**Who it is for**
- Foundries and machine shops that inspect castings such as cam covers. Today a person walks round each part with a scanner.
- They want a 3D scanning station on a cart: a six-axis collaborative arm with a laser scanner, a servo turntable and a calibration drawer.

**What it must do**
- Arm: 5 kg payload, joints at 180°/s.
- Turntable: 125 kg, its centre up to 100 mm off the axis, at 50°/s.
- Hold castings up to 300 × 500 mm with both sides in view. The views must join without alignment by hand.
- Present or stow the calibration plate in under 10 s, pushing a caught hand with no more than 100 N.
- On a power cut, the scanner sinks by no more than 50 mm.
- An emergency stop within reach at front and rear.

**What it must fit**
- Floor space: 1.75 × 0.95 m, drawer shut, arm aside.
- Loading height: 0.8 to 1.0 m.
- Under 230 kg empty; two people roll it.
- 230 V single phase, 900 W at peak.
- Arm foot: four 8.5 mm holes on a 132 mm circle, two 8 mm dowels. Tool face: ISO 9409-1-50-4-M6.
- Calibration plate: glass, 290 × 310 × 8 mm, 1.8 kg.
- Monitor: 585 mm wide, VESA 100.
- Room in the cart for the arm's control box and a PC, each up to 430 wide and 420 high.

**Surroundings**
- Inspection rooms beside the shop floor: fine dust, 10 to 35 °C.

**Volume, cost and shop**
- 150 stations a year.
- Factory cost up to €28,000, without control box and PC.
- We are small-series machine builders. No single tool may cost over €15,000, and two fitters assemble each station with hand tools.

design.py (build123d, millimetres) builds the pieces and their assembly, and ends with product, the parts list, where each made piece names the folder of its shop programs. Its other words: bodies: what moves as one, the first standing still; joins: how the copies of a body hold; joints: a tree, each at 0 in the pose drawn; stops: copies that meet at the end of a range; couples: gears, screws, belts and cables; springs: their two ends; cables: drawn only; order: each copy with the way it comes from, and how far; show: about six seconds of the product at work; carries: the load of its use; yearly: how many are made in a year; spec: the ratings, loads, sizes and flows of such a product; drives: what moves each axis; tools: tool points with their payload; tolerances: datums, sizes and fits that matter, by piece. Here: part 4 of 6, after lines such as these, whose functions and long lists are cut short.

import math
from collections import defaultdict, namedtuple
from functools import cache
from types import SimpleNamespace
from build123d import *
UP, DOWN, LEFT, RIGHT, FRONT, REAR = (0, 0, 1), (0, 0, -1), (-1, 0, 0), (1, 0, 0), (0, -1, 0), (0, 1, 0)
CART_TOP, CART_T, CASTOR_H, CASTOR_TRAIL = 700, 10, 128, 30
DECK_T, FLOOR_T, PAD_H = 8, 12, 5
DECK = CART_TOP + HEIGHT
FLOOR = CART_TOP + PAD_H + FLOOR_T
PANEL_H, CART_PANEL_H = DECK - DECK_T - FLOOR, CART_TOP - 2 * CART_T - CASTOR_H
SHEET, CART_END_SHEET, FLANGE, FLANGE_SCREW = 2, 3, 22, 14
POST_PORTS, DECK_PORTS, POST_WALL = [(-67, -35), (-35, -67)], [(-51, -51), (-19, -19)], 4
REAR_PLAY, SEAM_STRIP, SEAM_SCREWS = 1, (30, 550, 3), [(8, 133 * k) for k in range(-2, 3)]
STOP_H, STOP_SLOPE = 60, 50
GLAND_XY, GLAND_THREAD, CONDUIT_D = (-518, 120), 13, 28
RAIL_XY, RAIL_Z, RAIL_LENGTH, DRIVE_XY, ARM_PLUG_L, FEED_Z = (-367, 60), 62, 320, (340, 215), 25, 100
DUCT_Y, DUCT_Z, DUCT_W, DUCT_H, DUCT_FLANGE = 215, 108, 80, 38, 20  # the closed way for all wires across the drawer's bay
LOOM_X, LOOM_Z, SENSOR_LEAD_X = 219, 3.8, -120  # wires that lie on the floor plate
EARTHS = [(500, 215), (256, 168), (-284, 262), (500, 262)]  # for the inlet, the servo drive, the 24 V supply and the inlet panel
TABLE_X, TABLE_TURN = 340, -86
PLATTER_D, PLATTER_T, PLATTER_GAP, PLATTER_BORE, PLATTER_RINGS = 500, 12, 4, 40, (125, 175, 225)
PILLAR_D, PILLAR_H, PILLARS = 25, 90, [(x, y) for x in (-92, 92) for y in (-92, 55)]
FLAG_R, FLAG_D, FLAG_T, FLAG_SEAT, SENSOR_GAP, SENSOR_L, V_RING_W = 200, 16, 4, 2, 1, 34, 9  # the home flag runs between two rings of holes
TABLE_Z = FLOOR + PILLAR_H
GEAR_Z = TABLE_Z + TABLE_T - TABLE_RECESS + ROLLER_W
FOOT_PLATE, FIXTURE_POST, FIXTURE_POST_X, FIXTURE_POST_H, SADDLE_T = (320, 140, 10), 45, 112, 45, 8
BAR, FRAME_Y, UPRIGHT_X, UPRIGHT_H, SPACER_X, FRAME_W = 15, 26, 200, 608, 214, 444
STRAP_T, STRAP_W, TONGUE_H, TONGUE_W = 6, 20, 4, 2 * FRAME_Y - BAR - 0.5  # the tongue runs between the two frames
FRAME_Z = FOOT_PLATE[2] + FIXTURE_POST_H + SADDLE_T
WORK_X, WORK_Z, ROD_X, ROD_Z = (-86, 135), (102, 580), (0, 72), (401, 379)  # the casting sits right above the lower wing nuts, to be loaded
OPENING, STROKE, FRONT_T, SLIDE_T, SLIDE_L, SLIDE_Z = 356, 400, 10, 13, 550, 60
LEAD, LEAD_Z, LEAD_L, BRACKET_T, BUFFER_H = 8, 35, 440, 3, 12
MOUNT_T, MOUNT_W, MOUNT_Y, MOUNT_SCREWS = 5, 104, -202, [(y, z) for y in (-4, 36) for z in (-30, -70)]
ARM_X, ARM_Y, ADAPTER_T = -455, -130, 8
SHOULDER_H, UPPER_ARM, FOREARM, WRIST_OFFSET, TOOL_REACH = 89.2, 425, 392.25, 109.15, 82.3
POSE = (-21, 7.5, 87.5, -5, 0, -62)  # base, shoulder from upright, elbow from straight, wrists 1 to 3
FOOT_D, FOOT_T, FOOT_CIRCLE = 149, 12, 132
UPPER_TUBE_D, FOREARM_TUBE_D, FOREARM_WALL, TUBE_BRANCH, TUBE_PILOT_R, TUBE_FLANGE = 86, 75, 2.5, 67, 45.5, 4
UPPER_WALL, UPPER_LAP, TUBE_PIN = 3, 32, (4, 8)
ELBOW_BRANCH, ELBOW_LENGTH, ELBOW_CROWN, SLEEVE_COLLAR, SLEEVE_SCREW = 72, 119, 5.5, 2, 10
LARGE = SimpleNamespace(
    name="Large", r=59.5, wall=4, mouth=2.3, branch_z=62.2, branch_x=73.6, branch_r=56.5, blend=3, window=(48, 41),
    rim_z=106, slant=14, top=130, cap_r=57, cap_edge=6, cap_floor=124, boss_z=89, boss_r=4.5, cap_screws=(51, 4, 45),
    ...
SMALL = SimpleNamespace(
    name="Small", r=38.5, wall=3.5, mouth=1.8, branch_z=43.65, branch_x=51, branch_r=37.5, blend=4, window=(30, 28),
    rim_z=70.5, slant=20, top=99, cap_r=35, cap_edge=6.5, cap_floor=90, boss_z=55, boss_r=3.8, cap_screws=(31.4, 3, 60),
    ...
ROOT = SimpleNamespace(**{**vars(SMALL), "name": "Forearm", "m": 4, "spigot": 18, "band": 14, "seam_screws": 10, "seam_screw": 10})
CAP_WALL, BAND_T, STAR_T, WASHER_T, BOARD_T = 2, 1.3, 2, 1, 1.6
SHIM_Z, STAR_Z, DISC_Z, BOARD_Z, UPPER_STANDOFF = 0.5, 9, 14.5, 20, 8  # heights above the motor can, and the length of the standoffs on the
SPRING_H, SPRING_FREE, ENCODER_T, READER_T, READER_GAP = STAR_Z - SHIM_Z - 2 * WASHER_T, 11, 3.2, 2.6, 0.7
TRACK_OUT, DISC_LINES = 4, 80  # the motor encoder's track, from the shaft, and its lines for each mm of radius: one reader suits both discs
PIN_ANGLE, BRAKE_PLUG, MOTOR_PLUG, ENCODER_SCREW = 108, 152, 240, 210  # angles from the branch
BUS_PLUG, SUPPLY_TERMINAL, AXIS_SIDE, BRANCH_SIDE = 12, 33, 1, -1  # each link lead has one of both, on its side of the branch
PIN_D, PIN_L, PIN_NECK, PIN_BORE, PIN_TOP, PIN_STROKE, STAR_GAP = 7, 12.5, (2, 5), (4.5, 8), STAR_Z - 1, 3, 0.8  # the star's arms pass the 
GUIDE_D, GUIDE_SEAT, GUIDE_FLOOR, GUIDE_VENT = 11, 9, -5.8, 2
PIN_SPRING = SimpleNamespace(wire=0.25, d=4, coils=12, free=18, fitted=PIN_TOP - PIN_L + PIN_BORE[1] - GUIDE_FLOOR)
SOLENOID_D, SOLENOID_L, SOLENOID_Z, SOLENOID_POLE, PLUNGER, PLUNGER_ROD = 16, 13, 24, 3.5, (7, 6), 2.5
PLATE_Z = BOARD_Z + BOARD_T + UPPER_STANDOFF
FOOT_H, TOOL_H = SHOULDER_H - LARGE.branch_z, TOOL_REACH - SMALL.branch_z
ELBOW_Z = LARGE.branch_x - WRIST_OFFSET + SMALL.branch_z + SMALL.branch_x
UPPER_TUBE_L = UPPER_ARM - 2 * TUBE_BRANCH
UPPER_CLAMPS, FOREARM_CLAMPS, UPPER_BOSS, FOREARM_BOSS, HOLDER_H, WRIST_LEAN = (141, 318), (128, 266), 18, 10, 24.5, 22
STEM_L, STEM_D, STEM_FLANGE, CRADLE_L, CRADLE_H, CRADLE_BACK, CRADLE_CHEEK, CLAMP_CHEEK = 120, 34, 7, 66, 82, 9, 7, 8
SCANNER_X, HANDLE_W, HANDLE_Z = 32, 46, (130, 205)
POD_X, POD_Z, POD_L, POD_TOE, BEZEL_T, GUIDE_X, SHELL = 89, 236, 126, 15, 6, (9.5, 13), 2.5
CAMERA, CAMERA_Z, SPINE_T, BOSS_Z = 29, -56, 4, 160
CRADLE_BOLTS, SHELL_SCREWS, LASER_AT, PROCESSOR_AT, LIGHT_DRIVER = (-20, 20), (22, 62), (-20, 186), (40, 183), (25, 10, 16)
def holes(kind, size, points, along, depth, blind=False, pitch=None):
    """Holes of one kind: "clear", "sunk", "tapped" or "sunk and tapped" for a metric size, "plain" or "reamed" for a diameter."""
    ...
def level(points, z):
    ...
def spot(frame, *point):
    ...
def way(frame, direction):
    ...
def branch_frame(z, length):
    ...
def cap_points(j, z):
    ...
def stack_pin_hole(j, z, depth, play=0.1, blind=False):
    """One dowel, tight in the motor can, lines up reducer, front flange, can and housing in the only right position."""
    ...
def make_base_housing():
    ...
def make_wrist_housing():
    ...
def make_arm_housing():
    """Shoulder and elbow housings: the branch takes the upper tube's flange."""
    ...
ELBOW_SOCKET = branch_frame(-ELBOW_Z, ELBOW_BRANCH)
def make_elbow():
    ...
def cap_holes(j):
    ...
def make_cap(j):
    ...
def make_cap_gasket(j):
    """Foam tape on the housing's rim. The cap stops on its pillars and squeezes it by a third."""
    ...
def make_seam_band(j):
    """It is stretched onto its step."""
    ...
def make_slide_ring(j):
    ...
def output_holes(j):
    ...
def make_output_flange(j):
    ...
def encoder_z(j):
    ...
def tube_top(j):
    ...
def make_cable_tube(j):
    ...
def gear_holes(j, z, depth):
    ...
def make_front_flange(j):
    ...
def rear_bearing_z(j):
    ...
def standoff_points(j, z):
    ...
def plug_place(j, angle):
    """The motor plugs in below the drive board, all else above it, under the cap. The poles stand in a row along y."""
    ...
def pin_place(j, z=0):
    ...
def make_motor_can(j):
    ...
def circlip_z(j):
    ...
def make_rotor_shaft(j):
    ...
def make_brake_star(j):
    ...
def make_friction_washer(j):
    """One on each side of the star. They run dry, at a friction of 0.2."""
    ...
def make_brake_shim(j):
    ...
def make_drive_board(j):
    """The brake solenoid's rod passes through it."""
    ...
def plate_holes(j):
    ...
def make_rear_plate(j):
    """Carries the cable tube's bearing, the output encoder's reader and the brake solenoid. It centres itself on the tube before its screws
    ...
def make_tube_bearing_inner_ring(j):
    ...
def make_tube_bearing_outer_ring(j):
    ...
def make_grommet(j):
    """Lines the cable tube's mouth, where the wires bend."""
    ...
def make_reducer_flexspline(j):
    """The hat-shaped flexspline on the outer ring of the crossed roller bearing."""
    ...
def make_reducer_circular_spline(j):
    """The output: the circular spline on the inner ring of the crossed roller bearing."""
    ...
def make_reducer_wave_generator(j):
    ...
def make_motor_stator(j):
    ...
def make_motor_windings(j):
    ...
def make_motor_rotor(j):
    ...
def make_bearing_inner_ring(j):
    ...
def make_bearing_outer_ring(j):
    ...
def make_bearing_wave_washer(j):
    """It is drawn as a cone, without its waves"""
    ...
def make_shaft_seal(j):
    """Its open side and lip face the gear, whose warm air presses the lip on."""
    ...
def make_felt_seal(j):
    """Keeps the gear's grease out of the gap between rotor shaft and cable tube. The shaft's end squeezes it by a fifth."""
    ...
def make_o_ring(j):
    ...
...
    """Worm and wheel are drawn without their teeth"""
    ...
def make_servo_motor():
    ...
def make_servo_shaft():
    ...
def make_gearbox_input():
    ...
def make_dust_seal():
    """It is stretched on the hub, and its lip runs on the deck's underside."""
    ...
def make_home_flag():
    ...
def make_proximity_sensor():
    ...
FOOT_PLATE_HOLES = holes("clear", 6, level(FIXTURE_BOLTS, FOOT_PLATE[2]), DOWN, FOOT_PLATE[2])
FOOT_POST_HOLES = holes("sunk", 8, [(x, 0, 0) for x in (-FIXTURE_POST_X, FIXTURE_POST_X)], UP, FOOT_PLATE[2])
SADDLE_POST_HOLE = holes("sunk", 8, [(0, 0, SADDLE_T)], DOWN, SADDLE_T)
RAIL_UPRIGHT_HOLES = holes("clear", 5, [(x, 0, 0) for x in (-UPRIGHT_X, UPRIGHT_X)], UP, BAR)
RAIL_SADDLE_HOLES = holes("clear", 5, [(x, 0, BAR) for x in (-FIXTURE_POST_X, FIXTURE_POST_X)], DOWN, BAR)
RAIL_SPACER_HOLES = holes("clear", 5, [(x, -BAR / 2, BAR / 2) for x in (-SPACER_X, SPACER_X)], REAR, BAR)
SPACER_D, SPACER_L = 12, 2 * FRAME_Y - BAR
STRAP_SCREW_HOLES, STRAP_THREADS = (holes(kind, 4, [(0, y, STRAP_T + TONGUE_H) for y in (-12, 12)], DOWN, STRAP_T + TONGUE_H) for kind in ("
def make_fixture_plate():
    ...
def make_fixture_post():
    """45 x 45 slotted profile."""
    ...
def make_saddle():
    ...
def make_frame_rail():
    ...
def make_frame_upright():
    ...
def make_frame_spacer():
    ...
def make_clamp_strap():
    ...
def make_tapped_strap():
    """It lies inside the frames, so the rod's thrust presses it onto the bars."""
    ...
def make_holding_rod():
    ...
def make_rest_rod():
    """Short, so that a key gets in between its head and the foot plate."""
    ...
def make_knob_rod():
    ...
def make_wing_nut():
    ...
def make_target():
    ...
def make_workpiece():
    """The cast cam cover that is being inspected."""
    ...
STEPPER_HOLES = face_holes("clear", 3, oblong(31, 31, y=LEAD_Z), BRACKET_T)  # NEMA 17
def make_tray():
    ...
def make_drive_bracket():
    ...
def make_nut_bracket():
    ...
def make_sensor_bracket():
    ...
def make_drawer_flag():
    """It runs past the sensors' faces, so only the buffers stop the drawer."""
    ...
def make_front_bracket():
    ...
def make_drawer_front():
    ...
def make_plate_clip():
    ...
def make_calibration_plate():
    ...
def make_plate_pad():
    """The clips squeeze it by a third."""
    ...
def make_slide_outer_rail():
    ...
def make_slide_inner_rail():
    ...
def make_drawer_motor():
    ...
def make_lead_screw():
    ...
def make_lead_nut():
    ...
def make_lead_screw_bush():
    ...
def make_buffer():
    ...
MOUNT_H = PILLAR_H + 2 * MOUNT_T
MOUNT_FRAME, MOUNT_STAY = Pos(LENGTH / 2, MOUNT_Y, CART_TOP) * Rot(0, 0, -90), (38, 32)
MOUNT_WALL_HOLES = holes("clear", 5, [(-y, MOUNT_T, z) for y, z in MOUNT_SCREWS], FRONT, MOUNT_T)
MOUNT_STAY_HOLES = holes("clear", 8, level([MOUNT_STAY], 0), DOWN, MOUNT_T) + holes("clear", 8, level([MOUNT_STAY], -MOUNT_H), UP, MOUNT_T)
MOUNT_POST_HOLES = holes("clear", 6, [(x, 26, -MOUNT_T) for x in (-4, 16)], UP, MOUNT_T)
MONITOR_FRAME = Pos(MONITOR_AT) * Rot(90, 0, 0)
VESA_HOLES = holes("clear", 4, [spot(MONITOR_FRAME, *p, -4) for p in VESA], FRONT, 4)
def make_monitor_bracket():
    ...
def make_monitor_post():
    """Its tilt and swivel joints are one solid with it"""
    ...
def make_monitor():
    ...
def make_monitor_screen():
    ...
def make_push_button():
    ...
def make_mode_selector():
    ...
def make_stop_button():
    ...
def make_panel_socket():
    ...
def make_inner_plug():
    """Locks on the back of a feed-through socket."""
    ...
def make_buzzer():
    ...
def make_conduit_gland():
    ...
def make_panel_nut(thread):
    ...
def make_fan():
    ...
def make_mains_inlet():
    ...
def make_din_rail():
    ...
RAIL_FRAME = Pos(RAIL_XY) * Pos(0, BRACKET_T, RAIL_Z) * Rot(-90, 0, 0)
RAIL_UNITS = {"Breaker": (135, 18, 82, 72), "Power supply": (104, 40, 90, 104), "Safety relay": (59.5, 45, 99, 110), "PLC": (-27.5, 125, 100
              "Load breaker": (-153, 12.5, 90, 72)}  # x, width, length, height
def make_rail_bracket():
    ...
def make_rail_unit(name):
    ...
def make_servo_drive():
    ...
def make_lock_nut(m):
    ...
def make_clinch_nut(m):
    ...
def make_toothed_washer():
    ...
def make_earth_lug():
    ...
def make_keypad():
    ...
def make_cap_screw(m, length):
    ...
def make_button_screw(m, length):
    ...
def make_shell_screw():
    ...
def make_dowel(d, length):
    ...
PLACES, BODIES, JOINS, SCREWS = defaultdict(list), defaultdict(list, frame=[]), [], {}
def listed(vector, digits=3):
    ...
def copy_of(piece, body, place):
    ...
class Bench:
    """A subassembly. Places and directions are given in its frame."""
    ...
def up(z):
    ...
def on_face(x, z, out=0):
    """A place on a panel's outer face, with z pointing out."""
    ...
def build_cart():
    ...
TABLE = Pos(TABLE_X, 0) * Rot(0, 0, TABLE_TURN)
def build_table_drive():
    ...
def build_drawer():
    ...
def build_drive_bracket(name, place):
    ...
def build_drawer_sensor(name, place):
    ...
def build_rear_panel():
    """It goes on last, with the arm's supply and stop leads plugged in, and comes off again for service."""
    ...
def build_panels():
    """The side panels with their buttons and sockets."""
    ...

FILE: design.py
def build_base():
    base, floor, underside, deck = Bench("base", "frame"), up(FLOOR), up(FLOOR - FLOOR_T), up(DECK - DECK_T)
    base.put("Floor plate", underside)
    for panel, window in zip(PARTITIONS, WIRE_WINDOWS_AT[::-1]):
        base.sheet("Partition", flange_holes(SLIDE_L), floor * panel.place, UP, 20)
        base.steps.append({"put": [copy_of("Edge grommet", "frame", floor * panel.place * on_face(*window))], "in_place": "wound"})  # a strip that is pushed on round the edge
    base.put_all("Cable clip", [floor * Pos(x, y) for x in (SENSOR_LEAD_X, LOOM_X) for y in (-125, -20, 130)], UP, 160, join=("Floor plate-1", "glue"))
    base.screw("Countersunk screw", 16, sized(edge_holes(PARTITIONS, 0, UP, FLOOR_T), 4), underside)
    support, plate = build_drive_bracket("lead screw support", DRIVE_BRACKETS[1])
    support.put("Lead screw bush", on_face(0, LEAD_Z) * Rot(180, 0, 0), REAR, 40, join=(plate, "press"))
    base.take(support, UP, 170)
    base.screw("Button screw", 10, DRIVE_BRACKET_FEET, floor * DRIVE_BRACKETS[1])
    for name, place in zip(("front drawer sensor", "rear drawer sensor"), SENSOR_BRACKETS):
        base.take(build_drawer_sensor(name, place), UP, 170)
        base.screw("Button screw", 10, SENSOR_BRACKET_FEET, floor * place)
    base.take(build_drawer(), UP, 170)
    for side in (-1, 1):
        base.screw("Button screw", 6, holes("clear", 4, [(side * (OPENING / 2 + SHEET), y, SLIDE_Z) for y in CABINET_SCREWS], (-side, 0, 0), SHEET), floor)
    motor, _ = build_drive_bracket("drawer drive", DRIVE_BRACKETS[0])
    motor.unit([(piece, body, on_face(0, LEAD_Z, -BRACKET_T)) for piece, body in (("Drawer motor", "frame"), ("Lead screw", "lead screw"))], REAR, LEAD_L + 40)
    motor.screw("Cap screw", 8, STEPPER_HOLES)
    base.take(motor, REAR, 520)
    base.screw("Button screw", 10, DRIVE_BRACKET_FEET, floor * DRIVE_BRACKETS[0])
    duct = floor * Pos(0, DUCT_Y, DUCT_Z)
    base.sheet("Duct floor", DUCT_NUTS, duct * Rot(0, 0, 90), REAR, 160)
    for side in (-1, 1):
        base.screw("Button screw", 8, holes("clear", 4, [(side * (OPENING / 2 + SHEET), y, z) for y, z in DUCT_SCREWS], (-side, 0, 0), SHEET), floor)
    pedestal = base.put("Pedestal", Pos(ARM_X, ARM_Y, FLOOR), UP, 160)
    base.put("Pedestal grommet", Pos(ARM_X, ARM_Y, FLOOR) * Location(Plane(PEDESTAL_HOLES[-1].at, z_dir=REAR)), REAR, 30, join=(pedestal, "press"))
    base.put_all("Pillar", [Pos(TABLE_X + x, y, FLOOR) for x, y in PILLARS], UP, 160)
    base.screw("Countersunk screw", 30, FLOOR_BOLT_HOLES, underside)
    base.take(build_table_drive(), UP, 160)
    base.screw("Cap screw", 25, TABLE_PILLAR_HOLES, Pos(TABLE_X, 0, TABLE_Z))
    base.put("Rail bracket", floor * Pos(RAIL_XY), UP, 160)
    base.screw("Button screw", 10, RAIL_BRACKET_FEET, floor * Pos(RAIL_XY))
    rail = base.put("DIN rail", floor * RAIL_FRAME, REAR, 240)
    base.screw("Button screw", 6, RAIL_HOLES, floor * RAIL_FRAME)
    for piece, (x, *_) in RAIL_UNITS.items():
        base.put(piece, floor * RAIL_FRAME * Pos(x, 0), REAR, 240, join=(rail, "snap"))
    base.put("Servo drive", floor * Pos(DRIVE_XY), UP, 160)
    base.screw("Button screw", 10, SERVO_DRIVE_HOLES, floor * Pos(DRIVE_XY))
    base.put_all("Toothed washer", [floor * Pos(p) for p in EARTHS], UP, 160)  # its teeth bite through the anodising
    base.put_all("Earth lug", [floor * Pos(*p, 0.5) for p in EARTHS], UP, 160)
    base.screw("Button screw", 10, holes("clear", 4, level(EARTHS, FLOOR + 1.5), DOWN, 1.5))
    base.put_all("Corner post", [floor * corner for corner in PLAIN_CORNERS], UP, 160)
    base.put_all("Short corner post", [floor * corner for corner in STOP_CORNERS], UP, 160)
    base.screw("Countersunk screw", 25, sized(FLOOR_EDGE_HOLES, 6), underside)
    base.sheet("Front panel", flange_holes(FRONT_L), floor * FRONT_PANELS[0].place, UP, 160)
    for panel in build_panels():
        base.take(panel, tuple(way(panel.frame, FRONT)), 80)
    base.screw("Countersunk screw", 16, sized(edge_holes(FIXED_PANELS, 0, UP, FLOOR_T), 4), underside)
    base.put("Duct cover", duct, UP, 60)
    base.screw("Button screw", 8, DUCT_COVER_HOLES, duct)
    for name, corner in zip(("rear stop", "front stop"), STOP_CORNERS):
        stop = Bench(name, "frame", up(DECK - STOP_H) * corner)
        stop.put("Stop corner")
        stop.fitting("Stop button", 16, [STOP_FACET], POST_WALL)
        base.take(stop, UP, 70)
    arm_deck, table_deck = Bench("arm deck", "frame", deck), Bench("table deck", "frame", deck)
    arm_deck.put("Arm deck")
    arm_deck.fitting("Conduit gland", 40, [Pos(*GLAND_XY, DECK_T)], DECK_T)
    arm_deck.put("Foot socket", Pos(ARM_X, ARM_Y, DECK_T), UP, 30)
    arm_deck.screw("Button screw", 8, FOOT_SOCKET_HOLES, Pos(ARM_X, ARM_Y, DECK_T))
    table_deck.put("Table deck")
    table_deck.put("Seam strip", up(-SEAM_STRIP[2]), DOWN, 20)
    table_deck.screw("Countersunk screw", 12, SEAM_HOLES)
    table_deck.put("Proximity sensor", Pos(*HOME_SENSOR_XY, HOME_SENSOR_Z - PANEL_H), DOWN, 20)
    table_deck.put("Panel nut M8", Pos(*HOME_SENSOR_XY), DOWN, 40)
    hub = base.put("Table hub", TABLE * up(GEAR_Z + GEAR_TOP), UP, 60, "platter")
    base.put("Dust seal", TABLE * deck, UP, 40, "platter", (hub, "press"))
    base.take(table_deck, UP, 60)
    base.take(arm_deck, UP, 60)  # the foot socket's lead is passed out through the pedestal's wall while its top is open
    base.screw("Countersunk screw", 25, CORNER_HOLES, deck)
    base.screw("Countersunk screw", 12, sized(edge_holes(FIXED_PANELS + PARTITIONS, DECK_T, DOWN, DECK_T), 4), deck)
    for corners, length in ((PLAIN_CORNERS, 25), (STOP_CORNERS, 70)):
        base.screw("Countersunk screw", length, holes("sunk", 6, [spot(corner, *port, DECK) for corner in corners for port in POST_PORTS], DOWN, DECK_T))
    platter = Bench("platter", "platter", TABLE * up(DECK + PLATTER_GAP))
    platter.put("Home flag", Pos(0, -FLAG_R, FLAG_SEAT - FLAG_T), DOWN, 20, join=(platter.put("Platter"), "glue"))
    base.take(platter, UP, 30)
    base.screw("Countersunk screw", 50, PLATTER_BOLT_HOLES, platter.frame, "platter")
    return base


def target_steps(length, count, seed):
    """Targets stand at uneven steps, so that the scanner can tell them apart."""
    return [length * (k + 0.5) / count + 4 * ((seed + 2 * k * k + k) % 7 - 3) for k in range(count)]


def build_fixture():
    fixture = Bench("fixture", "platter", TABLE * up(DECK + PLATTER_GAP + PLATTER_T))
    posts, top = [Pos(x, 0) for x in (-FIXTURE_POST_X, FIXTURE_POST_X)], FRAME_Z + UPRIGHT_H + 2 * BAR
    fixture.put("Fixture plate")
    for post, name in zip(posts, fixture.put_all("Fixture post", [post * up(FOOT_PLATE[2]) for post in posts], UP, 20)):
        for face in (post * turning(heading) for heading in (0, 90, 180, 270)):
            heights = [FOOT_PLATE[2] + FIXTURE_POST_H * z / 150 for z in target_steps(150, 3, len(PLACES["Target"]))]
            fixture.put_all("Target", [face * on_face(x, z, FIXTURE_POST / 2) for x, z in zip((-12, 12, -12), heights)], tuple(way(face, FRONT)), 20, join=(name, "glue"))
    fixture.screw("Countersunk screw", 30, FOOT_POST_HOLES)
    fixture.put_all("Saddle", [post * up(FRAME_Z - SADDLE_T) for post in posts], UP, 20)
    for post in posts:
        fixture.screw("Countersunk screw", 30, SADDLE_POST_HOLE, post * up(FRAME_Z - SADDLE_T))
    rails, sides = [Pos(0, -FRAME_Y, FRAME_Z), Pos(0, -FRAME_Y, top) * Rot(0, 180, 0)], [Rot(0, 0, 0), Rot(0, 0, 180)]
    for name, side in zip(("first marker frame", "second marker frame"), sides):
        frame = Bench(name, "platter", fixture.frame * side)
        bars = [frame.put("Frame rail", rails[0])]
        uprights = {x: frame.put("Frame upright", Pos(x, -FRAME_Y, FRAME_Z + BAR), FRONT, 30) for x in (-UPRIGHT_X, UPRIGHT_X)}
        bars.append(frame.put("Frame rail", rails[1], UP, 20))
        for rail, bar in zip(rails, bars):
            frame.screw("Cap screw", 25, RAIL_UPRIGHT_HOLES, rail)
            frame.put_all("Target", [rail * on_face(x - UPRIGHT_X, BAR / 2, BAR / 2) for x in target_steps(2 * UPRIGHT_X, 6, len(PLACES["Target"]))], FRONT, 20, join=(bar, "glue"))
            frame.put_all("Target", [rail * Pos(x, 0, BAR) for x in (-160, -92, -35, 45, 140)], tuple(way(rail, UP)), 20, join=(bar, "glue"))
        for x, upright in uprights.items():
            for heading in (0, 90, 270):
                face = Pos(x, -FRAME_Y) * Rot(0, 0, heading)
                heights = [FRAME_Z + BAR + z for z in target_steps(UPRIGHT_H, 9, len(PLACES["Target"]))]
                frame.put_all("Target", [face * on_face(0, z, BAR / 2) for z in heights if not ROD_Z[1] - 15 < z < ROD_Z[0] + 15], tuple(way(face, FRONT)), 20, join=(upright, "glue"))
        fixture.take(frame, tuple(way(side, FRONT)), 80)
        fixture.screw("Cap screw", 22, RAIL_SADDLE_HOLES, side * rails[0])
    for x in (-SPACER_X, SPACER_X):
        fixture.put_all("Frame spacer", [Pos(x, SPACER_L / 2, z) * Rot(90, 0, 0) for z in (FRAME_Z + BAR / 2, top - BAR / 2)], (math.copysign(1, x), 0, 0), 30)
    for side in sides:
        for rail in rails:
            fixture.screw("Cap screw", 25, RAIL_SPACER_HOLES, side * rail)
    fixture.put("Workpiece", side=FRONT, travel=120, body="workpiece")
    clamps = [("Rest rod", 50, Pos(x, 0, WORK_Z[0]) * Rot(0, 180, 0), WORK_Z[0] - FRAME_Z - BAR) for x in ROD_X] + [("Holding rod", 140, Pos(x, 0, WORK_Z[1]), top - BAR - WORK_Z[1]) for x in ROD_X]
    clamps += [("Knob rod", 130, Pos(x, 0, z) * Rot(0, math.copysign(90, x), 0), UPRIGHT_X - BAR / 2 - abs(x)) for x, z in zip(WORK_X, ROD_Z)]
    for rod, length, tip, gap in clamps:  # two screws fix each pair of straps to the bars; the wing nut only locks the rod
        outward, outer = tuple(way(tip, UP)), tip * up(gap + BAR + STRAP_T) * Rot(180, 0, 0)
        fixture.steps.append({"put": [copy_of("Tapped strap", "platter", fixture.frame * tip * up(gap - STRAP_T))],
                              "path": [listed(way(fixture.frame * tip, DOWN) * 2 * TONGUE_H), listed(way(fixture.frame, FRONT) * 120)]})
        fixture.put("Clamp strap", outer, outward, 30)
        fixture.screw("Cap screw", 25, holes("clear", 4, level([hole.at for hole in STRAP_SCREW_HOLES], 0), UP, STRAP_T), outer)
        fixture.put("Wing nut", tip * up(gap - STRAP_T) * Rot(180, 0, 90), FRONT, 120)
        fixture.put(rod, tip * up(length), outward, gap + 30)
    return fixture


def turning(angle):
    return Rot(0, 0, angle)


def branch(j, length=None):
    return branch_frame(j.branch_z, length or j.branch_x)


# Each joint has the frame of its housing and that of its output, both with z from the seam toward the cap.
Joint_ = namedtuple("Joint_", "name size piece housing output case driven")
FOOT = Pos(ARM_X, ARM_Y, DECK + ADAPTER_T + FOOT_H)
BASE_CASE = FOOT * turning(POSE[0] - 90)
SHOULDER_CASE = BASE_CASE * branch(LARGE) * turning(180 - POSE[1])
ELBOW_CASE, ELBOW = (SHOULDER_CASE * Pos(UPPER_ARM, 0) * turning(angle) for angle in (180, -POSE[2]))
WRIST_1_CASE = ELBOW * Pos(FOREARM, 0, SMALL.branch_z - ELBOW_Z) * Rot(0, 180, 0)
WRIST_2_CASE = WRIST_1_CASE * turning(180 + POSE[3]) * branch(SMALL).inverse()
WRIST_3_CASE = WRIST_2_CASE * turning(90 + POSE[4]) * branch(SMALL).inverse()
TOOL_FLANGE = WRIST_3_CASE * turning(180 + POSE[5])
TOOL = TOOL_FLANGE * up(-TOOL_H) * Rot(180, 0, 0)
UPPER_TUBE, FOREARM_TUBE = SHOULDER_CASE * branch(LARGE, TUBE_BRANCH), ELBOW * ELBOW_SOCKET * up(SLEEVE_COLLAR)
ARM = [Joint_("base", LARGE, "Base housing", BASE_CASE, FOOT, "shoulder link", "frame"),
       Joint_("shoulder", LARGE, "Arm housing", SHOULDER_CASE, BASE_CASE * branch(LARGE), "upper arm", "shoulder link"),
       Joint_("elbow", LARGE, "Arm housing", ELBOW_CASE, ELBOW, "upper arm", "forearm"),
       Joint_("wrist 1", SMALL, "Wrist housing", WRIST_1_CASE, WRIST_2_CASE * branch(SMALL), "forearm", "wrist 1 link"),
       Joint_("wrist 2", SMALL, "Wrist housing", WRIST_2_CASE, WRIST_3_CASE * branch(SMALL), "wrist 1 link", "wrist 2 link"),
       Joint_("wrist 3", SMALL, "Wrist housing", WRIST_3_CASE, TOOL_FLANGE, "wrist 2 link", "tool")]
STATORS, ROTORS, GEARS, CLUTCHES, SPRINGS = {}, {}, {}, {}, []


def build_cartridge(joint):
    """Motor, reducer, brake, motor encoder and drive board of one joint, stacked outside its housing."""
    j, size, spins = joint.size, joint.size.name, joint.name + " rotor"

    def bench(name, body=joint.case):
        return Bench(f"{joint.name} {name}", body, joint.housing)

    def bearing(on, z, side, travel):
        outer, inner = on.unit([(f"{size} bearing outer ring", joint.case, up(z)), (f"{size} bearing inner ring", spins, up(z))], side, travel)
        JOINS.append([inner, shaft, "press"])
        return outer

    rotor, front, board, stack = bench("rotor", spins), bench("front flange"), bench("board"), bench("cartridge")
    shaft = rotor.put(f"{size} rotor shaft")
    ROTORS[joint.name] = rotor.put(f"{size} motor rotor", side=UP, travel=60, join=(shaft, "glue"))
    flange = front.put(f"{size} front flange")
    front.put(f"{size} shaft seal", up(j.back + 0.5), UP, 20, join=(flange, "press"))
    JOINS.append([bearing(front, j.hub_end - j.bearing[1], UP, 20), flange, "glue"])  # retaining compound
    can = stack.put(f"{size} motor can")
    stack.dowels(*j.stack_pin[:2], stack_pin_hole(j, j.back, 0), can, proud=3)
    stack.put(f"{size} bearing wave washer", up(rear_bearing_z(j) + j.bearing[1]), DOWN, 50)
    bearing(stack, rear_bearing_z(j), DOWN, 50)  # its outer ring floats, so that the wave washer preloads the pair
    STATORS[joint.name], _ = stack.unit([(f"{size} motor {part}", joint.case, Location()) for part in ("stator", "windings")], DOWN, 45)
    JOINS.append([STATORS[joint.name], can, "glue"])
    stack.take(rotor, DOWN, 70)
    stack.take(front, DOWN, 60)
    output = joint.housing.inverse() * joint.output
    GEARS[joint.name] = stack.unit([(f"{size} reducer wave generator", spins, Location()), (f"{size} reducer flexspline", joint.case, Location()), (f"{size} reducer circular spline", joint.driven, output)], DOWN, 45)
    JOINS.append([shaft, GEARS[joint.name][0], "press"])
    stack.put("Pin guide", pin_place(j), UP, 30, join=(can, "glue"))  # retaining compound
    seat, pin = joint.housing * pin_place(j, GUIDE_FLOOR), joint.name + " brake pin"
    SPRINGS.append({"copy": stack.put("Pin spring", pin_place(j, GUIDE_FLOOR), UP, 30), "from": [joint.case, listed(seat.position)], "to": [pin, listed(spot(seat, 0, 0, PIN_SPRING.fitted))]})
    stack.put("Brake pin", pin_place(j, PIN_TOP - PIN_L), UP, 30, pin)
    stack.put(f"{size} brake shim", up(j.can_back + SHIM_Z), UP, 20, spins)
    stack.put(f"{size} brake spring", up(j.can_back + SHIM_Z + WASHER_T), UP, 20, spins)
    washer = stack.put(f"{size} friction washer", up(j.can_back + STAR_Z - WASHER_T), UP, 20, spins)
    CLUTCHES[joint.name] = [washer, stack.put(f"{size} brake star", up(j.can_back + STAR_Z), UP, 20, joint.name + " brake star")]
    stack.put(f"{size} friction washer", up(j.can_back + STAR_Z + STAR_T), UP, 20, spins)
    stack.put(f"{size} circlip", up(circlip_z(j)), UP, 20, spins, (shaft, "snap"))
    stack.put(f"{size} motor encoder disc", up(j.can_back + DISC_Z), UP, 20, spins, (shaft, "glue"))
    stack.put_all("Long standoff", [Pos(p) * turning(60 + 120 * k + 30) for k, p in enumerate(standoff_points(j, j.can_back))], UP, 30)
    card = board.put(f"{size} drive board", up(j.can_back + BOARD_Z))
    board.put("Motor encoder reader", Pos(j.shaft_r + TRACK_OUT, 0, j.can_back + BOARD_Z - 1.6), DOWN, 10, join=(card, "solder"))
    board.put(f"{size} motor connector", plug_place(j, MOTOR_PLUG), DOWN, 10, join=(card, "solder"))
    board.put("Brake connector", plug_place(j, BRAKE_PLUG), UP, 10, join=(card, "solder"))
    for piece, angle in (("Supply terminal", SUPPLY_TERMINAL), ("Bus connector", BUS_PLUG)):
        board.put_all(piece, [plug_place(j, side * angle) for side in (AXIS_SIDE, BRANCH_SIDE)], UP, 10, join=(card, "solder"))
    stack.take(board, UP, 30)
    stack.put_all("Short standoff", [Pos(p) for p in standoff_points(j, j.can_back + BOARD_Z + BOARD_T)], UP, 20)
    return stack


def build_joint(joint):
    j, size, output = joint.size, joint.size.name, joint.housing.inverse() * joint.output
    module, flange, rear = Bench(f"{joint.name} joint", joint.case, joint.housing), Bench(f"{joint.name} output", joint.driven, joint.output), Bench(f"{joint.name} rear plate", joint.case, joint.housing)
    case = module.put(joint.piece)
    module.put(f"{size} cap gasket", side=UP, travel=50, join=(case, "glue"))
    module.put_all("Cap pillar", [Pos(p) * turning(math.degrees(math.atan2(p.Y, p.X))) for p in cap_points(j, j.boss_z)], UP, 50)
    module.take(build_cartridge(joint), DOWN, j.top)
    module.screw("Cap screw", j.gear_screw, gear_holes(j, j.ring_z, 0))
    hub = flange.put(f"{size} output flange")
    tube = flange.put(f"{size} cable tube", side=UP, travel=20, join=(hub, "glue"))
    flange.put(f"{size} O-ring", up(j.face - 0.4 * j.o_ring[1]), UP, j.top)
    flange.put(f"{size} felt seal", side=UP, travel=j.top)
    module.take(flange, DOWN, j.top)
    module.screw("Cap screw", j.out_screw, output_holes(j), output, joint.driven)
    module.put(f"{size} output encoder ring", up(encoder_z(j)), UP, 30, joint.driven)
    seat = up(j.can_back + PLATE_Z)
    plate = rear.put(f"{size} rear plate", seat)
    outer, _ = rear.unit([(f"{size} tube bearing outer ring", joint.case, seat), (f"{size} tube bearing inner ring", joint.driven, seat)], UP, 10)
    JOINS.append([outer, plate, "glue"])  # retaining compound
    rear.put("Output encoder reader", seat * Pos(-j.tube_r - 5, 0, -READER_T), DOWN, 10, join=(plate, "glue"))
    rear.put("Elbow lead clamp" if joint.name == "elbow" else f"{size} lead clamp", turning(AXIS_SIDE * BUS_PLUG), UP, 10, join=(plate, "glue"))  # the wrist's thinner leads start at the elbow
    rear.unit([("Brake solenoid", joint.case, pin_place(j, SOLENOID_Z)), ("Brake plunger", joint.name + " brake pin", pin_place(j, SOLENOID_Z))], DOWN, 20)
    rear.put(f"Panel nut M{SOLENOID_D}", pin_place(j, PLATE_Z + j.tube_bearing[1]) * turning(PIN_ANGLE + 30) * Rot(180, 0, 0), UP, 10)
    module.take(rear, UP, 30)
    module.screw("Button screw", 8, plate_holes(j), seat)
    module.screw("Set screw", 4, encoder_screw_hole(j, j.journal_r + 4), up(encoder_z(j)), joint.driven)
    module.put(f"{size} grommet", up(tube_top(j)), UP, 10, joint.driven, (tube, "press"))
    module.put(f"{size} slide ring", output, DOWN, 20, joint.driven)
    module.seam_pin(j, hub, output, joint.driven)
    return module


UPPER_HOLDERS = [UPPER_TUBE * up(z - TUBE_BRANCH) * turning(90) for z in UPPER_CLAMPS]
FOREARM_HOLDERS = [FOREARM_TUBE * up(z - ELBOW_BRANCH - SLEEVE_COLLAR) * turning(90) for z in FOREARM_CLAMPS]
WRIST_HOLDER = WRIST_3_CASE * up(-25.3) * turning(180)
HOLDERS = [*(("Upper band clamp", "Conduit holder", place, UPPER_TUBE_D / 2 + UPPER_BOSS, "upper arm", "Upper tube-1") for place in UPPER_HOLDERS),
           *(("Forearm band clamp", "Conduit holder", place, FOREARM_TUBE_D / 2 + FOREARM_BOSS, "forearm", "Forearm tube-1") for place in FOREARM_HOLDERS),
           ("Wrist band clamp", "Wrist holder", WRIST_HOLDER, SMALL.branch_r + FOREARM_BOSS, "tool", "Tool flange-1")]
PROTECTORS = [SHOULDER_CASE * Location(Plane((x, y, LARGE.branch_z + z), z_dir=heading)) for x, y, z, heading in ((399, 103, -4, (1, 0.3, -0.1)), (487, 125, -24, (1, 0, -0.5)))]


def build_arm():
    arm = Bench("arm", "frame")
    base, shoulder, elbow, wrist_1, wrist_2, wrist_3 = ARM

    def toward(frame, direction=UP):
        return tuple(way(frame, direction))

    def screw_tube(end):
        for hole in TUBE_FLANGE_HOLES:
            arm.screw("Button screw", 10, [hole], end, "upper arm", toward(end, level([hole.at], 0)[0].normalized()))

    upper, ends = Bench("upper tube", "upper arm"), [UPPER_TUBE, UPPER_TUBE * up(UPPER_TUBE_L) * Rot(180, 0, 0)]
    tube = upper.put("Upper tube", UPPER_TUBE)
    for end in ends:
        upper.put("Tube flange", end, toward(end, DOWN), 50, join=(tube, "glue"))
    upper.dowels(*TUBE_PIN, UPPER_TUBE_HOLES, tube, UPPER_TUBE)
    arm.take(build_joint(base))  # a lead's ferrules are fed through the next joint's window and up beside its motor; they are connected under the cap once the seam is closed
    arm.take(build_joint(shoulder), toward(shoulder.output), 40)
    arm.seam(LARGE, shoulder.output, shoulder.driven)
    arm.take(upper, toward(UPPER_TUBE), 30)
    screw_tube(ends[0])
    arm.take(build_joint(elbow), toward(UPPER_TUBE), 30)
    screw_tube(ends[1])
    forearm, sleeves = Bench("forearm", "forearm"), [ELBOW * ELBOW_SOCKET, WRIST_1_CASE * branch(SMALL)]
    tube = forearm.put("Forearm tube", FOREARM_TUBE)
    for piece, j, sleeve in zip(("Elbow sleeve", "Forearm sleeve"), (ROOT, SMALL), sleeves):
        forearm.seam_pin(j, forearm.put(piece, sleeve, toward(sleeve, DOWN), 30, join=(tube, "glue")), sleeve, "forearm")
    forearm.screw("Button screw", 6, FOREARM_HOLES, FOREARM_TUBE)
    forearm.put("Elbow", ELBOW, toward(sleeves[0], DOWN), 30, join=("Elbow sleeve-1", "glue"))
    forearm.seam(ROOT, sleeves[0], "forearm")
    arm.take(forearm, toward(ELBOW, DOWN), 150)  # the elbow's lead is passed through it, while its far end is open
    arm.seam(LARGE, ELBOW, "forearm")
    wrist = Bench("wrist", "tool")
    flange = wrist.put("Tool flange", TOOL_FLANGE)
    wrist.put("Tool converter", TOOL_FLANGE * Pos(8, 0, TOOL_PROFILE[-1][1]), toward(TOOL_FLANGE), 30, join=(flange, "glue"))  # heat-conducting adhesive
    wrist.put("Tool socket", TOOL_FLANGE * Location(Plane(TOOL_SOCKET_HOLE[0].at, z_dir=LEFT)), toward(TOOL_FLANGE, LEFT), 20)
    for joint in (wrist_3, wrist_2, wrist_1):
        wrist.take(build_joint(joint), toward(joint.output), 30)
        wrist.seam(SMALL, joint.output, joint.driven)
    arm.take(wrist, toward(sleeves[1], DOWN), 30)
    arm.seam(SMALL, sleeves[1], "forearm")
    for joint in ARM:
        arm.put(f"{joint.size.name} cap", joint.housing, toward(joint.housing), 50, joint.case)
        arm.screw("Cap screw", 8, cap_holes(joint.size), joint.housing, joint.case, {"base": REAR, "wrist 2": UP}.get(joint.name))
    for clamp, piece, place, r, body, tube in HOLDERS:
        band = copy_of(clamp, body, place)
        arm.steps.append({"put": [band], "in_place": "opened"})
        JOINS.append([band, tube, "clamp"])
        arm.put(piece, place * Pos(r, 0), toward(place, RIGHT), 30, body)
        arm.screw("Cap screw", 10, HOLDER_HOLE, place * Pos(r, 0), body)
    return arm


def build_scanner():
    scanner, core, lid = (Bench(name, "tool", TOOL * Pos(SCANNER_X, 0)) for name in ("scanner", "scanner core", "scanner lid"))
    core.put("Spine", SPINE_FRAME)
    for piece, place in zip(("Camera", "Camera", "Laser projector", "Image processor", "Light driver"), SCANNER_UNITS):
        core.put(piece, place, FRONT, 40)
    core.screw("Countersunk screw", 8, SPINE_UNIT_HOLES, SPINE_FRAME)
    core.put("Heat bridge", BRIDGE_FRAME, REAR, 20)  # on heat-conducting paste
    core.screw("Countersunk screw", 8, BRIDGE_SCREWS, BRIDGE_FRAME)
    other = lid.put("Left shell")
    lid.fitting("Scanner power socket", 12, [POWER_ENTRY], SHELL)
    shell = scanner.put("Right shell")
    scanner.fitting("Scanner socket", 12, [DATA_ENTRY], SHELL)
    scanner.take(core, FRONT, 40)
    scanner.take(lid, FRONT, 50)
    scanner.put_all("Shell screw", [Location(Plane(hole.at, z_dir=REAR)) for hole in SHELL_SCREW_HOLES], REAR, 30)
    scanner.put("Keypad", Pos(19, 0, HANDLE_Z[0] - 1.5), DOWN, 40, join=(other, "glue"))
    scanner.put("Laser window", Pos(LASER_AT[0], 0, HANDLE_Z[1]), UP, 60, join=(shell, "glue"))
    scanner.put_all("Scanner spacer", [on_face(x, BOSS_Z, -SPINE_Y) for x in SHELL_BOLTS], FRONT, 50, join=(other, "glue"))
    for place in PODS:
        outward, ahead = tuple(way(place, RIGHT)), tuple(way(place, UP))
        guide = scanner.put("Light guide", place, outward, 30, join=(shell, "glue"))
        scanner.put("Pod cover", place, outward, 30, join=(guide, "glue"))
        bezel = scanner.put("Bezel", place, ahead, 20, join=(shell, "glue"))
        light = scanner.put("Ring light", place, ahead, 20, join=(bezel, "glue"))
        scanner.put("Filter window", place, ahead, 20, join=(light, "glue"))
    return scanner

def build_station():
    station = Bench("station", "frame")
    station.take(build_cart())
    station.take(build_base(), UP, 30)
    station.screw("Cap screw", 25, CART_BOLT_HOLES, up(CART_TOP - CART_T), via=REAR)
    adapter = station.put("Adapter plate", Pos(ARM_X, ARM_Y, DECK), UP, 30)
    for piece, p in zip(("Foot dowel", "Diamond pin"), level(ARM_DOWELS, DECK - 6)):
        station.put(piece, Pos(p), UP, 40, join=(adapter, "press"))
    station.put("Foot", FOOT, UP, 40)
    station.screw("Cap screw", 45, holes("clear", 8, [hole.at for hole in FOOT_HOLES], DOWN, FOOT_T), FOOT)
    station.put("Foot plug", Pos(ARM_X, ARM_Y, DECK), UP, 50, join=("Foot socket-1", "press"))
    station.take(build_arm(), UP, 40)
    station.seam(LARGE, FOOT, "frame")
    station.take(build_rear_panel(), REAR, 80)
    station.screw("Countersunk screw", 16, REAR_DECK_HOLES, up(DECK - DECK_T))
    station.screw("Countersunk screw", 16, sized(edge_holes(REAR_PANELS[:1], FLOOR - FLOOR_T, UP, FLOOR_T), 4), via=REAR, lift=120)
    ahead = tuple(way(TOOL, UP))
    station.put("Tool dowel", TOOL * Pos(TOOL_PIN) * up(-6), ahead, 20, "tool", ("Tool flange-1", "press"))
    station.put("Stem", TOOL, ahead, 30, "tool")
    for hole in STEM_BOLT_HOLES:
        station.screw("Cap screw", 14, [hole], TOOL, "tool", tuple(way(TOOL, level([hole.at], 0)[0].normalized())))
    station.put("Cradle", TOOL * up(STEM_L), ahead, 30, "tool")
    for hole in STEM_CRADLE_HOLES:
        station.screw("Cap screw", 16, [hole], TOOL, "tool", tuple(way(TOOL, level([hole.at], 0)[0].normalized())))
    station.take(build_scanner(), tuple(way(TOOL, REAR)), 100)
    station.put("Clamp cheek", TOOL * up(STEM_L) * CHEEK_FRAME, tuple(way(TOOL, REAR)), 40, "tool")  # with heat-conducting paste on bridge and foot
    station.screw("Countersunk screw", 60, CRADLE_BOLT_HOLES, TOOL * up(STEM_L), "tool")
    station.screw("Button screw", 16, holes("clear", 4, level(CHEEK_SCREWS, STEM_L), UP, CRADLE_BACK), TOOL, "tool", tuple(way(TOOL, REAR)))
    station.steps.append({"put": [copy_of("Conduit protector", "upper arm", place) for place in PROTECTORS], "from": listed(way(SHOULDER_CASE, REAR), 6), "travel": 80})
    station.take(build_fixture(), UP, 40)
    station.screw("Cap screw", 20, FOOT_PLATE_HOLES, TABLE * up(DECK + PLATTER_GAP + PLATTER_T), "platter")
    station.put("Monitor bracket", MOUNT_FRAME, RIGHT, 30)
    station.screw("Cap screw", 20, MOUNT_WALL_HOLES, MOUNT_FRAME)
    nuts = [copy_of("Lock nut M5", "frame", MOUNT_FRAME * Location(Plane(hole.at, z_dir=hole.along)) * up(MOUNT_T + 2 * CART_END_SHEET)) for hole in MOUNT_WALL_HOLES]
    station.steps.append({"put": nuts, "path": [[-250, 0, 0], [0, 0, -100], [0, 650, 0]]})  # through the cart's rear bay
    station.put("Pillar", MOUNT_FRAME * Pos(*MOUNT_STAY, MOUNT_T - MOUNT_H), RIGHT, 80)
    station.screw("Cap screw", 20, MOUNT_STAY_HOLES, MOUNT_FRAME)
    station.put("Monitor post", side=RIGHT, travel=100)
    station.screw("Cap screw", 14, MOUNT_POST_HOLES, MOUNT_FRAME)
    station.unit([("Monitor", "frame", MONITOR_FRAME), ("Monitor screen", "frame", MONITOR_FRAME * up(39))], FRONT, 60)
    station.screw("Button screw", 10, VESA_HOLES)
    return station


STATION = build_station()


def copies(name, piece):
    return [place * piece for place in PLACES[name]]


if __name__ == "__main__":
    assembly = Compound(children=[
        *copies("Cart floor", make_cart_floor()),  # Cart floor
        *copies("Cart post", make_cart_post()),  # Cart post
        *copies("Cart left panel", make_cart_left_panel()),  # Cart left panel
        *copies("Clinch nut M4", make_clinch_nut(4)),  # Clinch nut M4
        *copies("Cart mullion", make_cart_mullion()),  # Cart mullion
        *copies("Cart right panel", make_cart_right_panel()),  # Cart right panel
        *copies("Cart rear panel", make_cart_rear_panel()),  # Cart rear panel
        *copies("Cart end panel", make_cart_end_panel()),  # Cart end panel
        *copies("Castor fork", make_castor_fork()),  # Castor fork
        *copies("Castor wheel", make_castor_wheel()),  # Castor wheel
        *copies("Lock nut M12", make_lock_nut(12)),  # Lock nut M12
        *copies("Outrigger", make_outrigger()),  # Outrigger
        *copies("Levelling foot", make_levelling_foot()),  # Levelling foot
        *copies("Mast stiffener", make_mast_stiffener()),  # Mast stiffener
        *copies("Cart top", make_cart_top()),  # Cart top
        *copies("Base pad", make_base_pad()),  # Base pad
        *copies("Floor plate", make_floor_plate()),  # Floor plate
        *copies("Partition", make_partition()),  # Partition
        *copies("Edge grommet", make_edge_grommet()),  # Edge grommet
        *copies("Cable clip", make_cable_clip()),  # Cable clip
        *copies("Duct floor", make_duct_floor()),  # Duct floor
        *copies("Duct cover", make_duct_cover()),  # Duct cover
        *copies("Rail bracket", make_rail_bracket()),  # Rail bracket
        *copies("Drive bracket", make_drive_bracket()),  # Drive bracket
        *copies("Buffer", make_buffer()),  # Buffer
        *copies("Sensor bracket", make_sensor_bracket()),  # Sensor bracket
        *copies("Drawer flag", make_drawer_flag()),  # Drawer flag
        *copies("Proximity sensor", make_proximity_sensor()),  # Proximity sensor
        *copies("Panel nut M8", make_panel_nut(8)),  # Panel nut M8
        *copies("Lead screw bush", make_lead_screw_bush()),  # Lead screw bush
        *copies("Tray", make_tray()),  # Tray
        *copies("Slide outer rail", make_slide_outer_rail()),  # Slide outer rail
        *copies("Slide inner rail", make_slide_inner_rail()),  # Slide inner rail
        *copies("Front bracket", make_front_bracket()),  # Front bracket
        *copies("Nut bracket", make_nut_bracket()),  # Nut bracket
        *copies("Drawer front", make_drawer_front()),  # Drawer front
        *copies("Lead nut", make_lead_nut()),  # Lead nut
        *copies("Plate pad", make_plate_pad()),  # Plate pad
        *copies("Calibration plate", make_calibration_plate()),  # Calibration plate
        *copies("Plate clip", make_plate_clip()),  # Plate clip
        *copies("Drawer motor", make_drawer_motor()),  # Drawer motor
        *copies("Lead screw", make_lead_screw()),  # Lead screw
        *copies("Pedestal", make_pedestal()),  # Pedestal
        *copies("Pedestal grommet", make_pedestal_grommet()),  # Pedestal grommet
        *copies("Pillar", make_pillar()),  # Pillar
        *copies("Table plate", make_table_plate()),  # Table plate
        *copies("Table bearing outer ring", make_table_bearing_outer_ring()),  # Table bearing outer ring
        *copies("Table bearing inner ring", make_table_bearing_inner_ring()),  # Table bearing inner ring
        *copies("Gearbox", make_gearbox()),  # Gearbox
        *copies("Gearbox shaft", make_gearbox_shaft()),  # Gearbox shaft
        *copies("Gearbox input", make_gearbox_input()),  # Gearbox input
        *copies("Servo motor", make_servo_motor()),  # Servo motor
        *copies("Servo shaft", make_servo_shaft()),  # Servo shaft
        *copies("Pinion", make_pinion()),  # Pinion
        *copies("Table gear", make_table_gear()),  # Table gear
        *copies("Gear guard", make_gear_guard()),  # Gear guard
        *copies("DIN rail", make_din_rail()),  # DIN rail
        *copies("Breaker", make_rail_unit("Breaker")),  # Breaker
        *copies("Power supply", make_rail_unit("Power supply")),  # Power supply
        *copies("Safety relay", make_rail_unit("Safety relay")),  # Safety relay
        *copies("PLC", make_rail_unit("PLC")),  # PLC
        *copies("Stepper driver", make_rail_unit("Stepper driver")),  # Stepper driver
        *copies("Ethernet switch", make_rail_unit("Ethernet switch")),  # Ethernet switch
        *copies("Load breaker", make_rail_unit("Load breaker")),  # Load breaker
        *copies("Servo drive", make_servo_drive()),  # Servo drive
        *copies("Toothed washer", make_toothed_washer()),  # Toothed washer
        *copies("Earth lug", make_earth_lug()),  # Earth lug
        *copies("Corner post", make_corner_post()),  # Corner post
        *copies("Short corner post", make_short_corner_post()),  # Short corner post
        *copies("Front panel", make_front_panel()),  # Front panel
        *copies("Button panel", make_button_panel()),  # Button panel
        *copies("Button plate", make_button_plate()),  # Button plate
        *copies("Push button", make_push_button()),  # Push button
        *copies("Mode selector", make_mode_selector()),  # Mode selector
        *copies("Panel nut M19", make_panel_nut(19)),  # Panel nut M19
        *copies("Rear panel", make_rear_panel()),  # Rear panel
        *copies("Arm socket", make_panel_socket()),  # Arm socket
        *copies("Arm plug", make_inner_plug()),  # Arm plug
        *copies("Stop socket", make_panel_socket()),  # Stop socket
        *copies("Stop plug", make_inner_plug()),  # Stop plug
        *copies("Panel nut M22", make_panel_nut(22)),  # Panel nut M22
        *copies("Buzzer", make_buzzer()),  # Buzzer
        *copies("Inlet panel", make_inlet_panel()),  # Inlet panel
        *copies("Clinch nut M3", make_clinch_nut(3)),  # Clinch nut M3
        *copies("Ethernet socket", make_panel_socket()),  # Ethernet socket
        *copies("USB socket", make_panel_socket()),  # USB socket
        *copies("Video socket", make_panel_socket()),  # Video socket
        *copies("Mains inlet", make_mains_inlet()),  # Mains inlet
        *copies("Lock nut M4", make_lock_nut(4)),  # Lock nut M4
        *copies("Fan", make_fan()),  # Fan
        *copies("End panel", make_end_panel()),  # End panel
        *copies("Handle bay", make_handle_bay()),  # Handle bay
        *copies("Handle bar", make_handle_bar()),  # Handle bar
        *copies("Handle grip", make_handle_grip()),  # Handle grip
        *copies("Accessory socket", make_panel_socket()),  # Accessory socket
        *copies("Stop corner", make_stop_corner()),  # Stop corner
        *copies("Stop button", make_stop_button()),  # Stop button
        *copies("Panel nut M16", make_panel_nut(16)),  # Panel nut M16
        *copies("Arm deck", make_arm_deck()),  # Arm deck
        *copies("Conduit gland", make_conduit_gland()),  # Conduit gland
        *copies("Panel nut M40", make_panel_nut(40)),  # Panel nut M40
        *copies("Table deck", make_table_deck()),  # Table deck
        *copies("Seam strip", make_seam_strip()),  # Seam strip
        *copies("Table hub", make_table_hub()),  # Table hub
        *copies("Dust seal", make_dust_seal()),  # Dust seal
        *copies("Platter", make_platter()),  # Platter
        *copies("Home flag", make_home_flag()),  # Home flag
        *copies("Adapter plate", make_adapter_plate()),  # Adapter plate
        *copies("Foot dowel", make_dowel(8, 20)),  # Foot dowel
        *copies("Diamond pin", make_diamond_pin(8, 20, 13.5)),  # Diamond pin
        *copies("Foot", make_foot()),  # Foot
        *copies("Foot socket", make_foot_socket()),  # Foot socket
        *copies("Foot plug", make_foot_plug()),  # Foot plug
        *copies("Base housing", make_base_housing()),  # Base housing
        *copies("Large cap gasket", make_cap_gasket(LARGE)),  # Large cap gasket
        *copies("Cap pillar", make_cap_pillar()),  # Cap pillar
        *copies("Large rotor shaft", make_rotor_shaft(LARGE)),  # Large rotor shaft
        *copies("Large motor rotor", make_motor_rotor(LARGE)),  # Large motor rotor
        *copies("Large front flange", make_front_flange(LARGE)),  # Large front flange
        *copies("Large shaft seal", make_shaft_seal(LARGE)),  # Large shaft seal
        *copies("Large bearing outer ring", make_bearing_outer_ring(LARGE)),  # Large bearing outer ring
        *copies("Large bearing inner ring", make_bearing_inner_ring(LARGE)),  # Large bearing inner ring
        *copies("Large motor can", make_motor_can(LARGE)),  # Large motor can
        *copies("Large bearing wave washer", make_bearing_wave_washer(LARGE)),  # Large bearing wave washer
        *copies("Large motor stator", make_motor_stator(LARGE)),  # Large motor stator
        *copies("Large motor windings", make_motor_windings(LARGE)),  # Large motor windings
        *copies("Large reducer wave generator", make_reducer_wave_generator(LARGE)),  # Large reducer wave generator
        *copies("Large reducer flexspline", make_reducer_flexspline(LARGE)),  # Large reducer flexspline
        *copies("Large reducer circular spline", make_reducer_circular_spline(LARGE)),  # Large reducer circular spline
        *copies("Large brake star", make_brake_star(LARGE)),  # Large brake star
        *copies("Pin guide", make_pin_guide()),  # Pin guide
        *copies("Pin spring", make_pin_spring()),  # Pin spring
        *copies("Brake pin", make_brake_pin()),  # Brake pin
        *copies("Brake solenoid", make_brake_solenoid()),  # Brake solenoid
        *copies("Brake plunger", make_brake_plunger()),  # Brake plunger
        *copies("Large brake shim", make_brake_shim(LARGE)),  # Large brake shim
        *copies("Large brake spring", make_brake_spring(LARGE)),  # Large brake spring
        *copies("Large friction washer", make_friction_washer(LARGE)),  # Large friction washer
        *copies("Large circlip", make_circlip(LARGE)),  # Large circlip
        *copies("Large motor encoder disc", make_motor_encoder_disc(LARGE)),  # Large motor encoder disc
        *copies("Long standoff", make_long_standoff()),  # Long standoff
        *copies("Large drive board", make_drive_board(LARGE)),  # Large drive board
        *copies("Motor encoder reader", make_motor_encoder_reader()),  # Motor encoder reader
        *copies("Large lead clamp", make_lead_clamp(LARGE, LARGE.wire_d)),  # Large lead clamp
        *copies("Elbow lead clamp", make_lead_clamp(LARGE, SMALL.wire_d)),  # Elbow lead clamp
        *copies("Large motor connector", make_motor_connector(LARGE)),  # Large motor connector
        *copies("Brake connector", make_brake_connector()),  # Brake connector
        *copies("Supply terminal", make_supply_terminal()),  # Supply terminal
        *copies("Bus connector", make_bus_connector()),  # Bus connector
        *copies("Short standoff", make_short_standoff()),  # Short standoff
        *copies("Large output flange", make_output_flange(LARGE)),  # Large output flange
        *copies("Large cable tube", make_cable_tube(LARGE)),  # Large cable tube
        *copies("Large O-ring", make_o_ring(LARGE)),  # Large O-ring
        *copies("Large felt seal", make_felt_seal(LARGE)),  # Large felt seal
        *copies("Large output encoder ring", make_output_encoder_ring(LARGE)),  # Large output encoder ring
        *copies("Large rear plate", make_rear_plate(LARGE)),  # Large rear plate
        *copies("Large tube bearing outer ring", make_tube_bearing_outer_ring(LARGE)),  # Large tube bearing outer ring
        *copies("Large tube bearing inner ring", make_tube_bearing_inner_ring(LARGE)),  # Large tube bearing inner ring
        *copies("Large grommet", make_grommet(LARGE)),  # Large grommet
        *copies("Output encoder reader", make_output_encoder_reader()),  # Output encoder reader
        *copies("Large slide ring", make_slide_ring(LARGE)),  # Large slide ring
        *copies("Arm housing", make_arm_housing()),  # Arm housing
        *copies("Large seam band", make_seam_band(LARGE)),  # Large seam band
        *copies("Upper tube", make_upper_tube()),  # Upper tube
        *copies("Tube flange", make_tube_flange()),  # Tube flange
        *copies("Forearm tube", make_forearm_tube()),  # Forearm tube
        *copies("Forearm sleeve", make_forearm_sleeve()),  # Forearm sleeve
        *copies("Elbow sleeve", make_elbow_sleeve()),  # Elbow sleeve
        *copies("Forearm seam band", make_seam_band(ROOT)),  # Forearm seam band
        *copies("Elbow", make_elbow()),  # Elbow
        *copies("Small seam band", make_seam_band(SMALL)),  # Small seam band
        *copies("Tool flange", make_tool_flange()),  # Tool flange
        *copies("Tool converter", make_tool_converter()),  # Tool converter
        *copies("Tool socket", make_tool_socket()),  # Tool socket
        *copies("Wrist housing", make_wrist_housing()),  # Wrist housing
        *copies("Small cap gasket", make_cap_gasket(SMALL)),  # Small cap gasket
        *copies("Small rotor shaft", make_rotor_shaft(SMALL)),  # Small rotor shaft
        *copies("Small motor rotor", make_motor_rotor(SMALL)),  # Small motor rotor
        *copies("Small front flange", make_front_flange(SMALL)),  # Small front flange
        *copies("Small shaft seal", make_shaft_seal(SMALL)),  # Small shaft seal
        *copies("Small bearing outer ring", make_bearing_outer_ring(SMALL)),  # Small bearing outer ring
        *copies("Small bearing inner ring", make_bearing_inner_ring(SMALL)),  # Small bearing inner ring
        *copies("Small motor can", make_motor_can(SMALL)),  # Small motor can
        *copies("Small bearing wave washer", make_bearing_wave_washer(SMALL)),  # Small bearing wave washer
        *copies("Small motor stator", make_motor_stator(SMALL)),  # Small motor stator
        *copies("Small motor windings", make_motor_windings(SMALL)),  # Small motor windings
        *copies("Small reducer wave generator", make_reducer_wave_generator(SMALL)),  # Small reducer wave generator
        *copies("Small reducer flexspline", make_reducer_flexspline(SMALL)),  # Small reducer flexspline
        *copies("Small reducer circular spline", make_reducer_circular_spline(SMALL)),  # Small reducer circular spline
        *copies("Small brake star", make_brake_star(SMALL)),  # Small brake star
        *copies("Small brake shim", make_brake_shim(SMALL)),  # Small brake shim
        *copies("Small brake spring", make_brake_spring(SMALL)),  # Small brake spring
        *copies("Small friction washer", make_friction_washer(SMALL)),  # Small friction washer
        *copies("Small circlip", make_circlip(SMALL)),  # Small circlip
        *copies("Small motor encoder disc", make_motor_encoder_disc(SMALL)),  # Small motor encoder disc
        *copies("Small drive board", make_drive_board(SMALL)),  # Small drive board
        *copies("Small lead clamp", make_lead_clamp(SMALL, SMALL.wire_d)),  # Small lead clamp
        *copies("Small motor connector", make_motor_connector(SMALL)),  # Small motor connector
        *copies("Small output flange", make_output_flange(SMALL)),  # Small output flange
        *copies("Small cable tube", make_cable_tube(SMALL)),  # Small cable tube
        *copies("Small O-ring", make_o_ring(SMALL)),  # Small O-ring
        *copies("Small felt seal", make_felt_seal(SMALL)),  # Small felt seal
        *copies("Small output encoder ring", make_output_encoder_ring(SMALL)),  # Small output encoder ring
        *copies("Small rear plate", make_rear_plate(SMALL)),  # Small rear plate
        *copies("Small tube bearing outer ring", make_tube_bearing_outer_ring(SMALL)),  # Small tube bearing outer ring
        *copies("Small tube bearing inner ring", make_tube_bearing_inner_ring(SMALL)),  # Small tube bearing inner ring
        *copies("Small grommet", make_grommet(SMALL)),  # Small grommet
        *copies("Small slide ring", make_slide_ring(SMALL)),  # Small slide ring
        *copies("Large cap", make_cap(LARGE)),  # Large cap
        *copies("Small cap", make_cap(SMALL)),  # Small cap
        *copies("Upper band clamp", make_upper_band_clamp()),  # Upper band clamp
        *copies("Conduit holder", make_conduit_holder()),  # Conduit holder
        *copies("Forearm band clamp", make_forearm_band_clamp()),  # Forearm band clamp
        *copies("Wrist band clamp", make_wrist_band_clamp()),  # Wrist band clamp
        *copies("Wrist holder", make_wrist_holder()),  # Wrist holder
        *copies("Tool dowel", make_diamond_pin(6, 12, 5.8)),  # Tool dowel
        *copies("Stem", make_stem()),  # Stem
        *copies("Cradle", make_cradle()),  # Cradle
        *copies("Clamp cheek", make_clamp_cheek()),  # Clamp cheek
        *copies("Spine", make_spine()),  # Spine
        *copies("Heat bridge", make_heat_bridge()),  # Heat bridge
        *copies("Scanner spacer", make_scanner_spacer()),  # Scanner spacer
        *copies("Laser window", make_laser_window()),  # Laser window
        *copies("Camera", make_camera()),  # Camera
        *copies("Laser projector", make_laser_projector()),  # Laser projector
        *copies("Image processor", make_image_processor()),  # Image processor
        *copies("Light driver", make_light_driver()),  # Light driver
        *copies("Right shell", make_right_shell()),  # Right shell
        *copies("Scanner socket", make_scanner_socket()),  # Scanner socket
        *copies("Scanner power socket", make_scanner_socket()),  # Scanner power socket
        *copies("Panel nut M12", make_panel_nut(12)),  # Panel nut M12
        *copies("Left shell", make_left_shell()),  # Left shell
        *copies("Shell screw", make_shell_screw()),  # Shell screw
        *copies("Keypad", make_keypad()),  # Keypad
        *copies("Light guide", make_light_guide()),  # Light guide
        *copies("Pod cover", make_pod_cover()),  # Pod cover
        *copies("Bezel", make_bezel()),  # Bezel
        *copies("Ring light", make_ring_light()),  # Ring light
        *copies("Filter window", make_filter_window()),  # Filter window
        *copies("Conduit protector", make_conduit_protector()),  # Conduit protector
        *copies("Fixture plate", make_fixture_plate()),  # Fixture plate
        *copies("Fixture post", make_fixture_post()),  # Fixture post
        *copies("Saddle", make_saddle()),  # Saddle
        *copies("Frame rail", make_frame_rail()),  # Frame rail
        *copies("Frame upright", make_frame_upright()),  # Frame upright
        *copies("Target", make_target()),  # Target
        *copies("Frame spacer", make_frame_spacer()),  # Frame spacer
        *copies("Workpiece", make_workpiece()),  # Workpiece
        *copies("Tapped strap", make_tapped_strap()),  # Tapped strap
        *copies("Clamp strap", make_clamp_strap()),  # Clamp strap
        *copies("Wing nut", make_wing_nut()),  # Wing nut
        *copies("Holding rod", make_holding_rod()),  # Holding rod
        *copies("Rest rod", make_rest_rod()),  # Rest rod
        *copies("Knob rod", make_knob_rod()),  # Knob rod
        *copies("Monitor bracket", make_monitor_bracket()),  # Monitor bracket
        *copies("Lock nut M5", make_lock_nut(5)),  # Lock nut M5
        *copies("Monitor post", make_monitor_post()),  # Monitor post
        *copies("Monitor", make_monitor()),  # Monitor
        *copies("Monitor screen", make_monitor_screen()),  # Monitor screen
        *copies("Button screw M3x6", make_button_screw(3, 6)),  # Button screw M3x6
        *copies("Button screw M3x8", make_button_screw(3, 8)),  # Button screw M3x8
        *copies("Button screw M4x10", make_button_screw(4, 10)),  # Button screw M4x10
        *copies("Button screw M4x16", make_button_screw(4, 16)),  # Button screw M4x16
        *copies("Button screw M4x35", make_button_screw(4, 35)),  # Button screw M4x35
        *copies("Button screw M4x6", make_button_screw(4, 6)),  # Button screw M4x6
        *copies("Button screw M4x8", make_button_screw(4, 8)),  # Button screw M4x8
        *copies("Cap screw M3x25", make_cap_screw(3, 25)),  # Cap screw M3x25
        *copies("Cap screw M3x8", make_cap_screw(3, 8)),  # Cap screw M3x8
        *copies("Cap screw M3x10", make_cap_screw(3, 10)),  # Cap screw M3x10
        *copies("Cap screw M4x14", make_cap_screw(4, 14)),  # Cap screw M4x14
        *copies("Cap screw M4x25", make_cap_screw(4, 25)),  # Cap screw M4x25
        *copies("Cap screw M4x20", make_cap_screw(4, 20)),  # Cap screw M4x20
        *copies("Cap screw M4x35", make_cap_screw(4, 35)),  # Cap screw M4x35
        *copies("Cap screw M5x10", make_cap_screw(5, 10)),  # Cap screw M5x10
        *copies("Cap screw M5x16", make_cap_screw(5, 16)),  # Cap screw M5x16
        *copies("Cap screw M5x20", make_cap_screw(5, 20)),  # Cap screw M5x20
        *copies("Cap screw M5x22", make_cap_screw(5, 22)),  # Cap screw M5x22
        *copies("Cap screw M5x25", make_cap_screw(5, 25)),  # Cap screw M5x25
        *copies("Cap screw M6x12", make_cap_screw(6, 12)),  # Cap screw M6x12
        *copies("Cap screw M6x14", make_cap_screw(6, 14)),  # Cap screw M6x14
        *copies("Cap screw M6x20", make_cap_screw(6, 20)),  # Cap screw M6x20
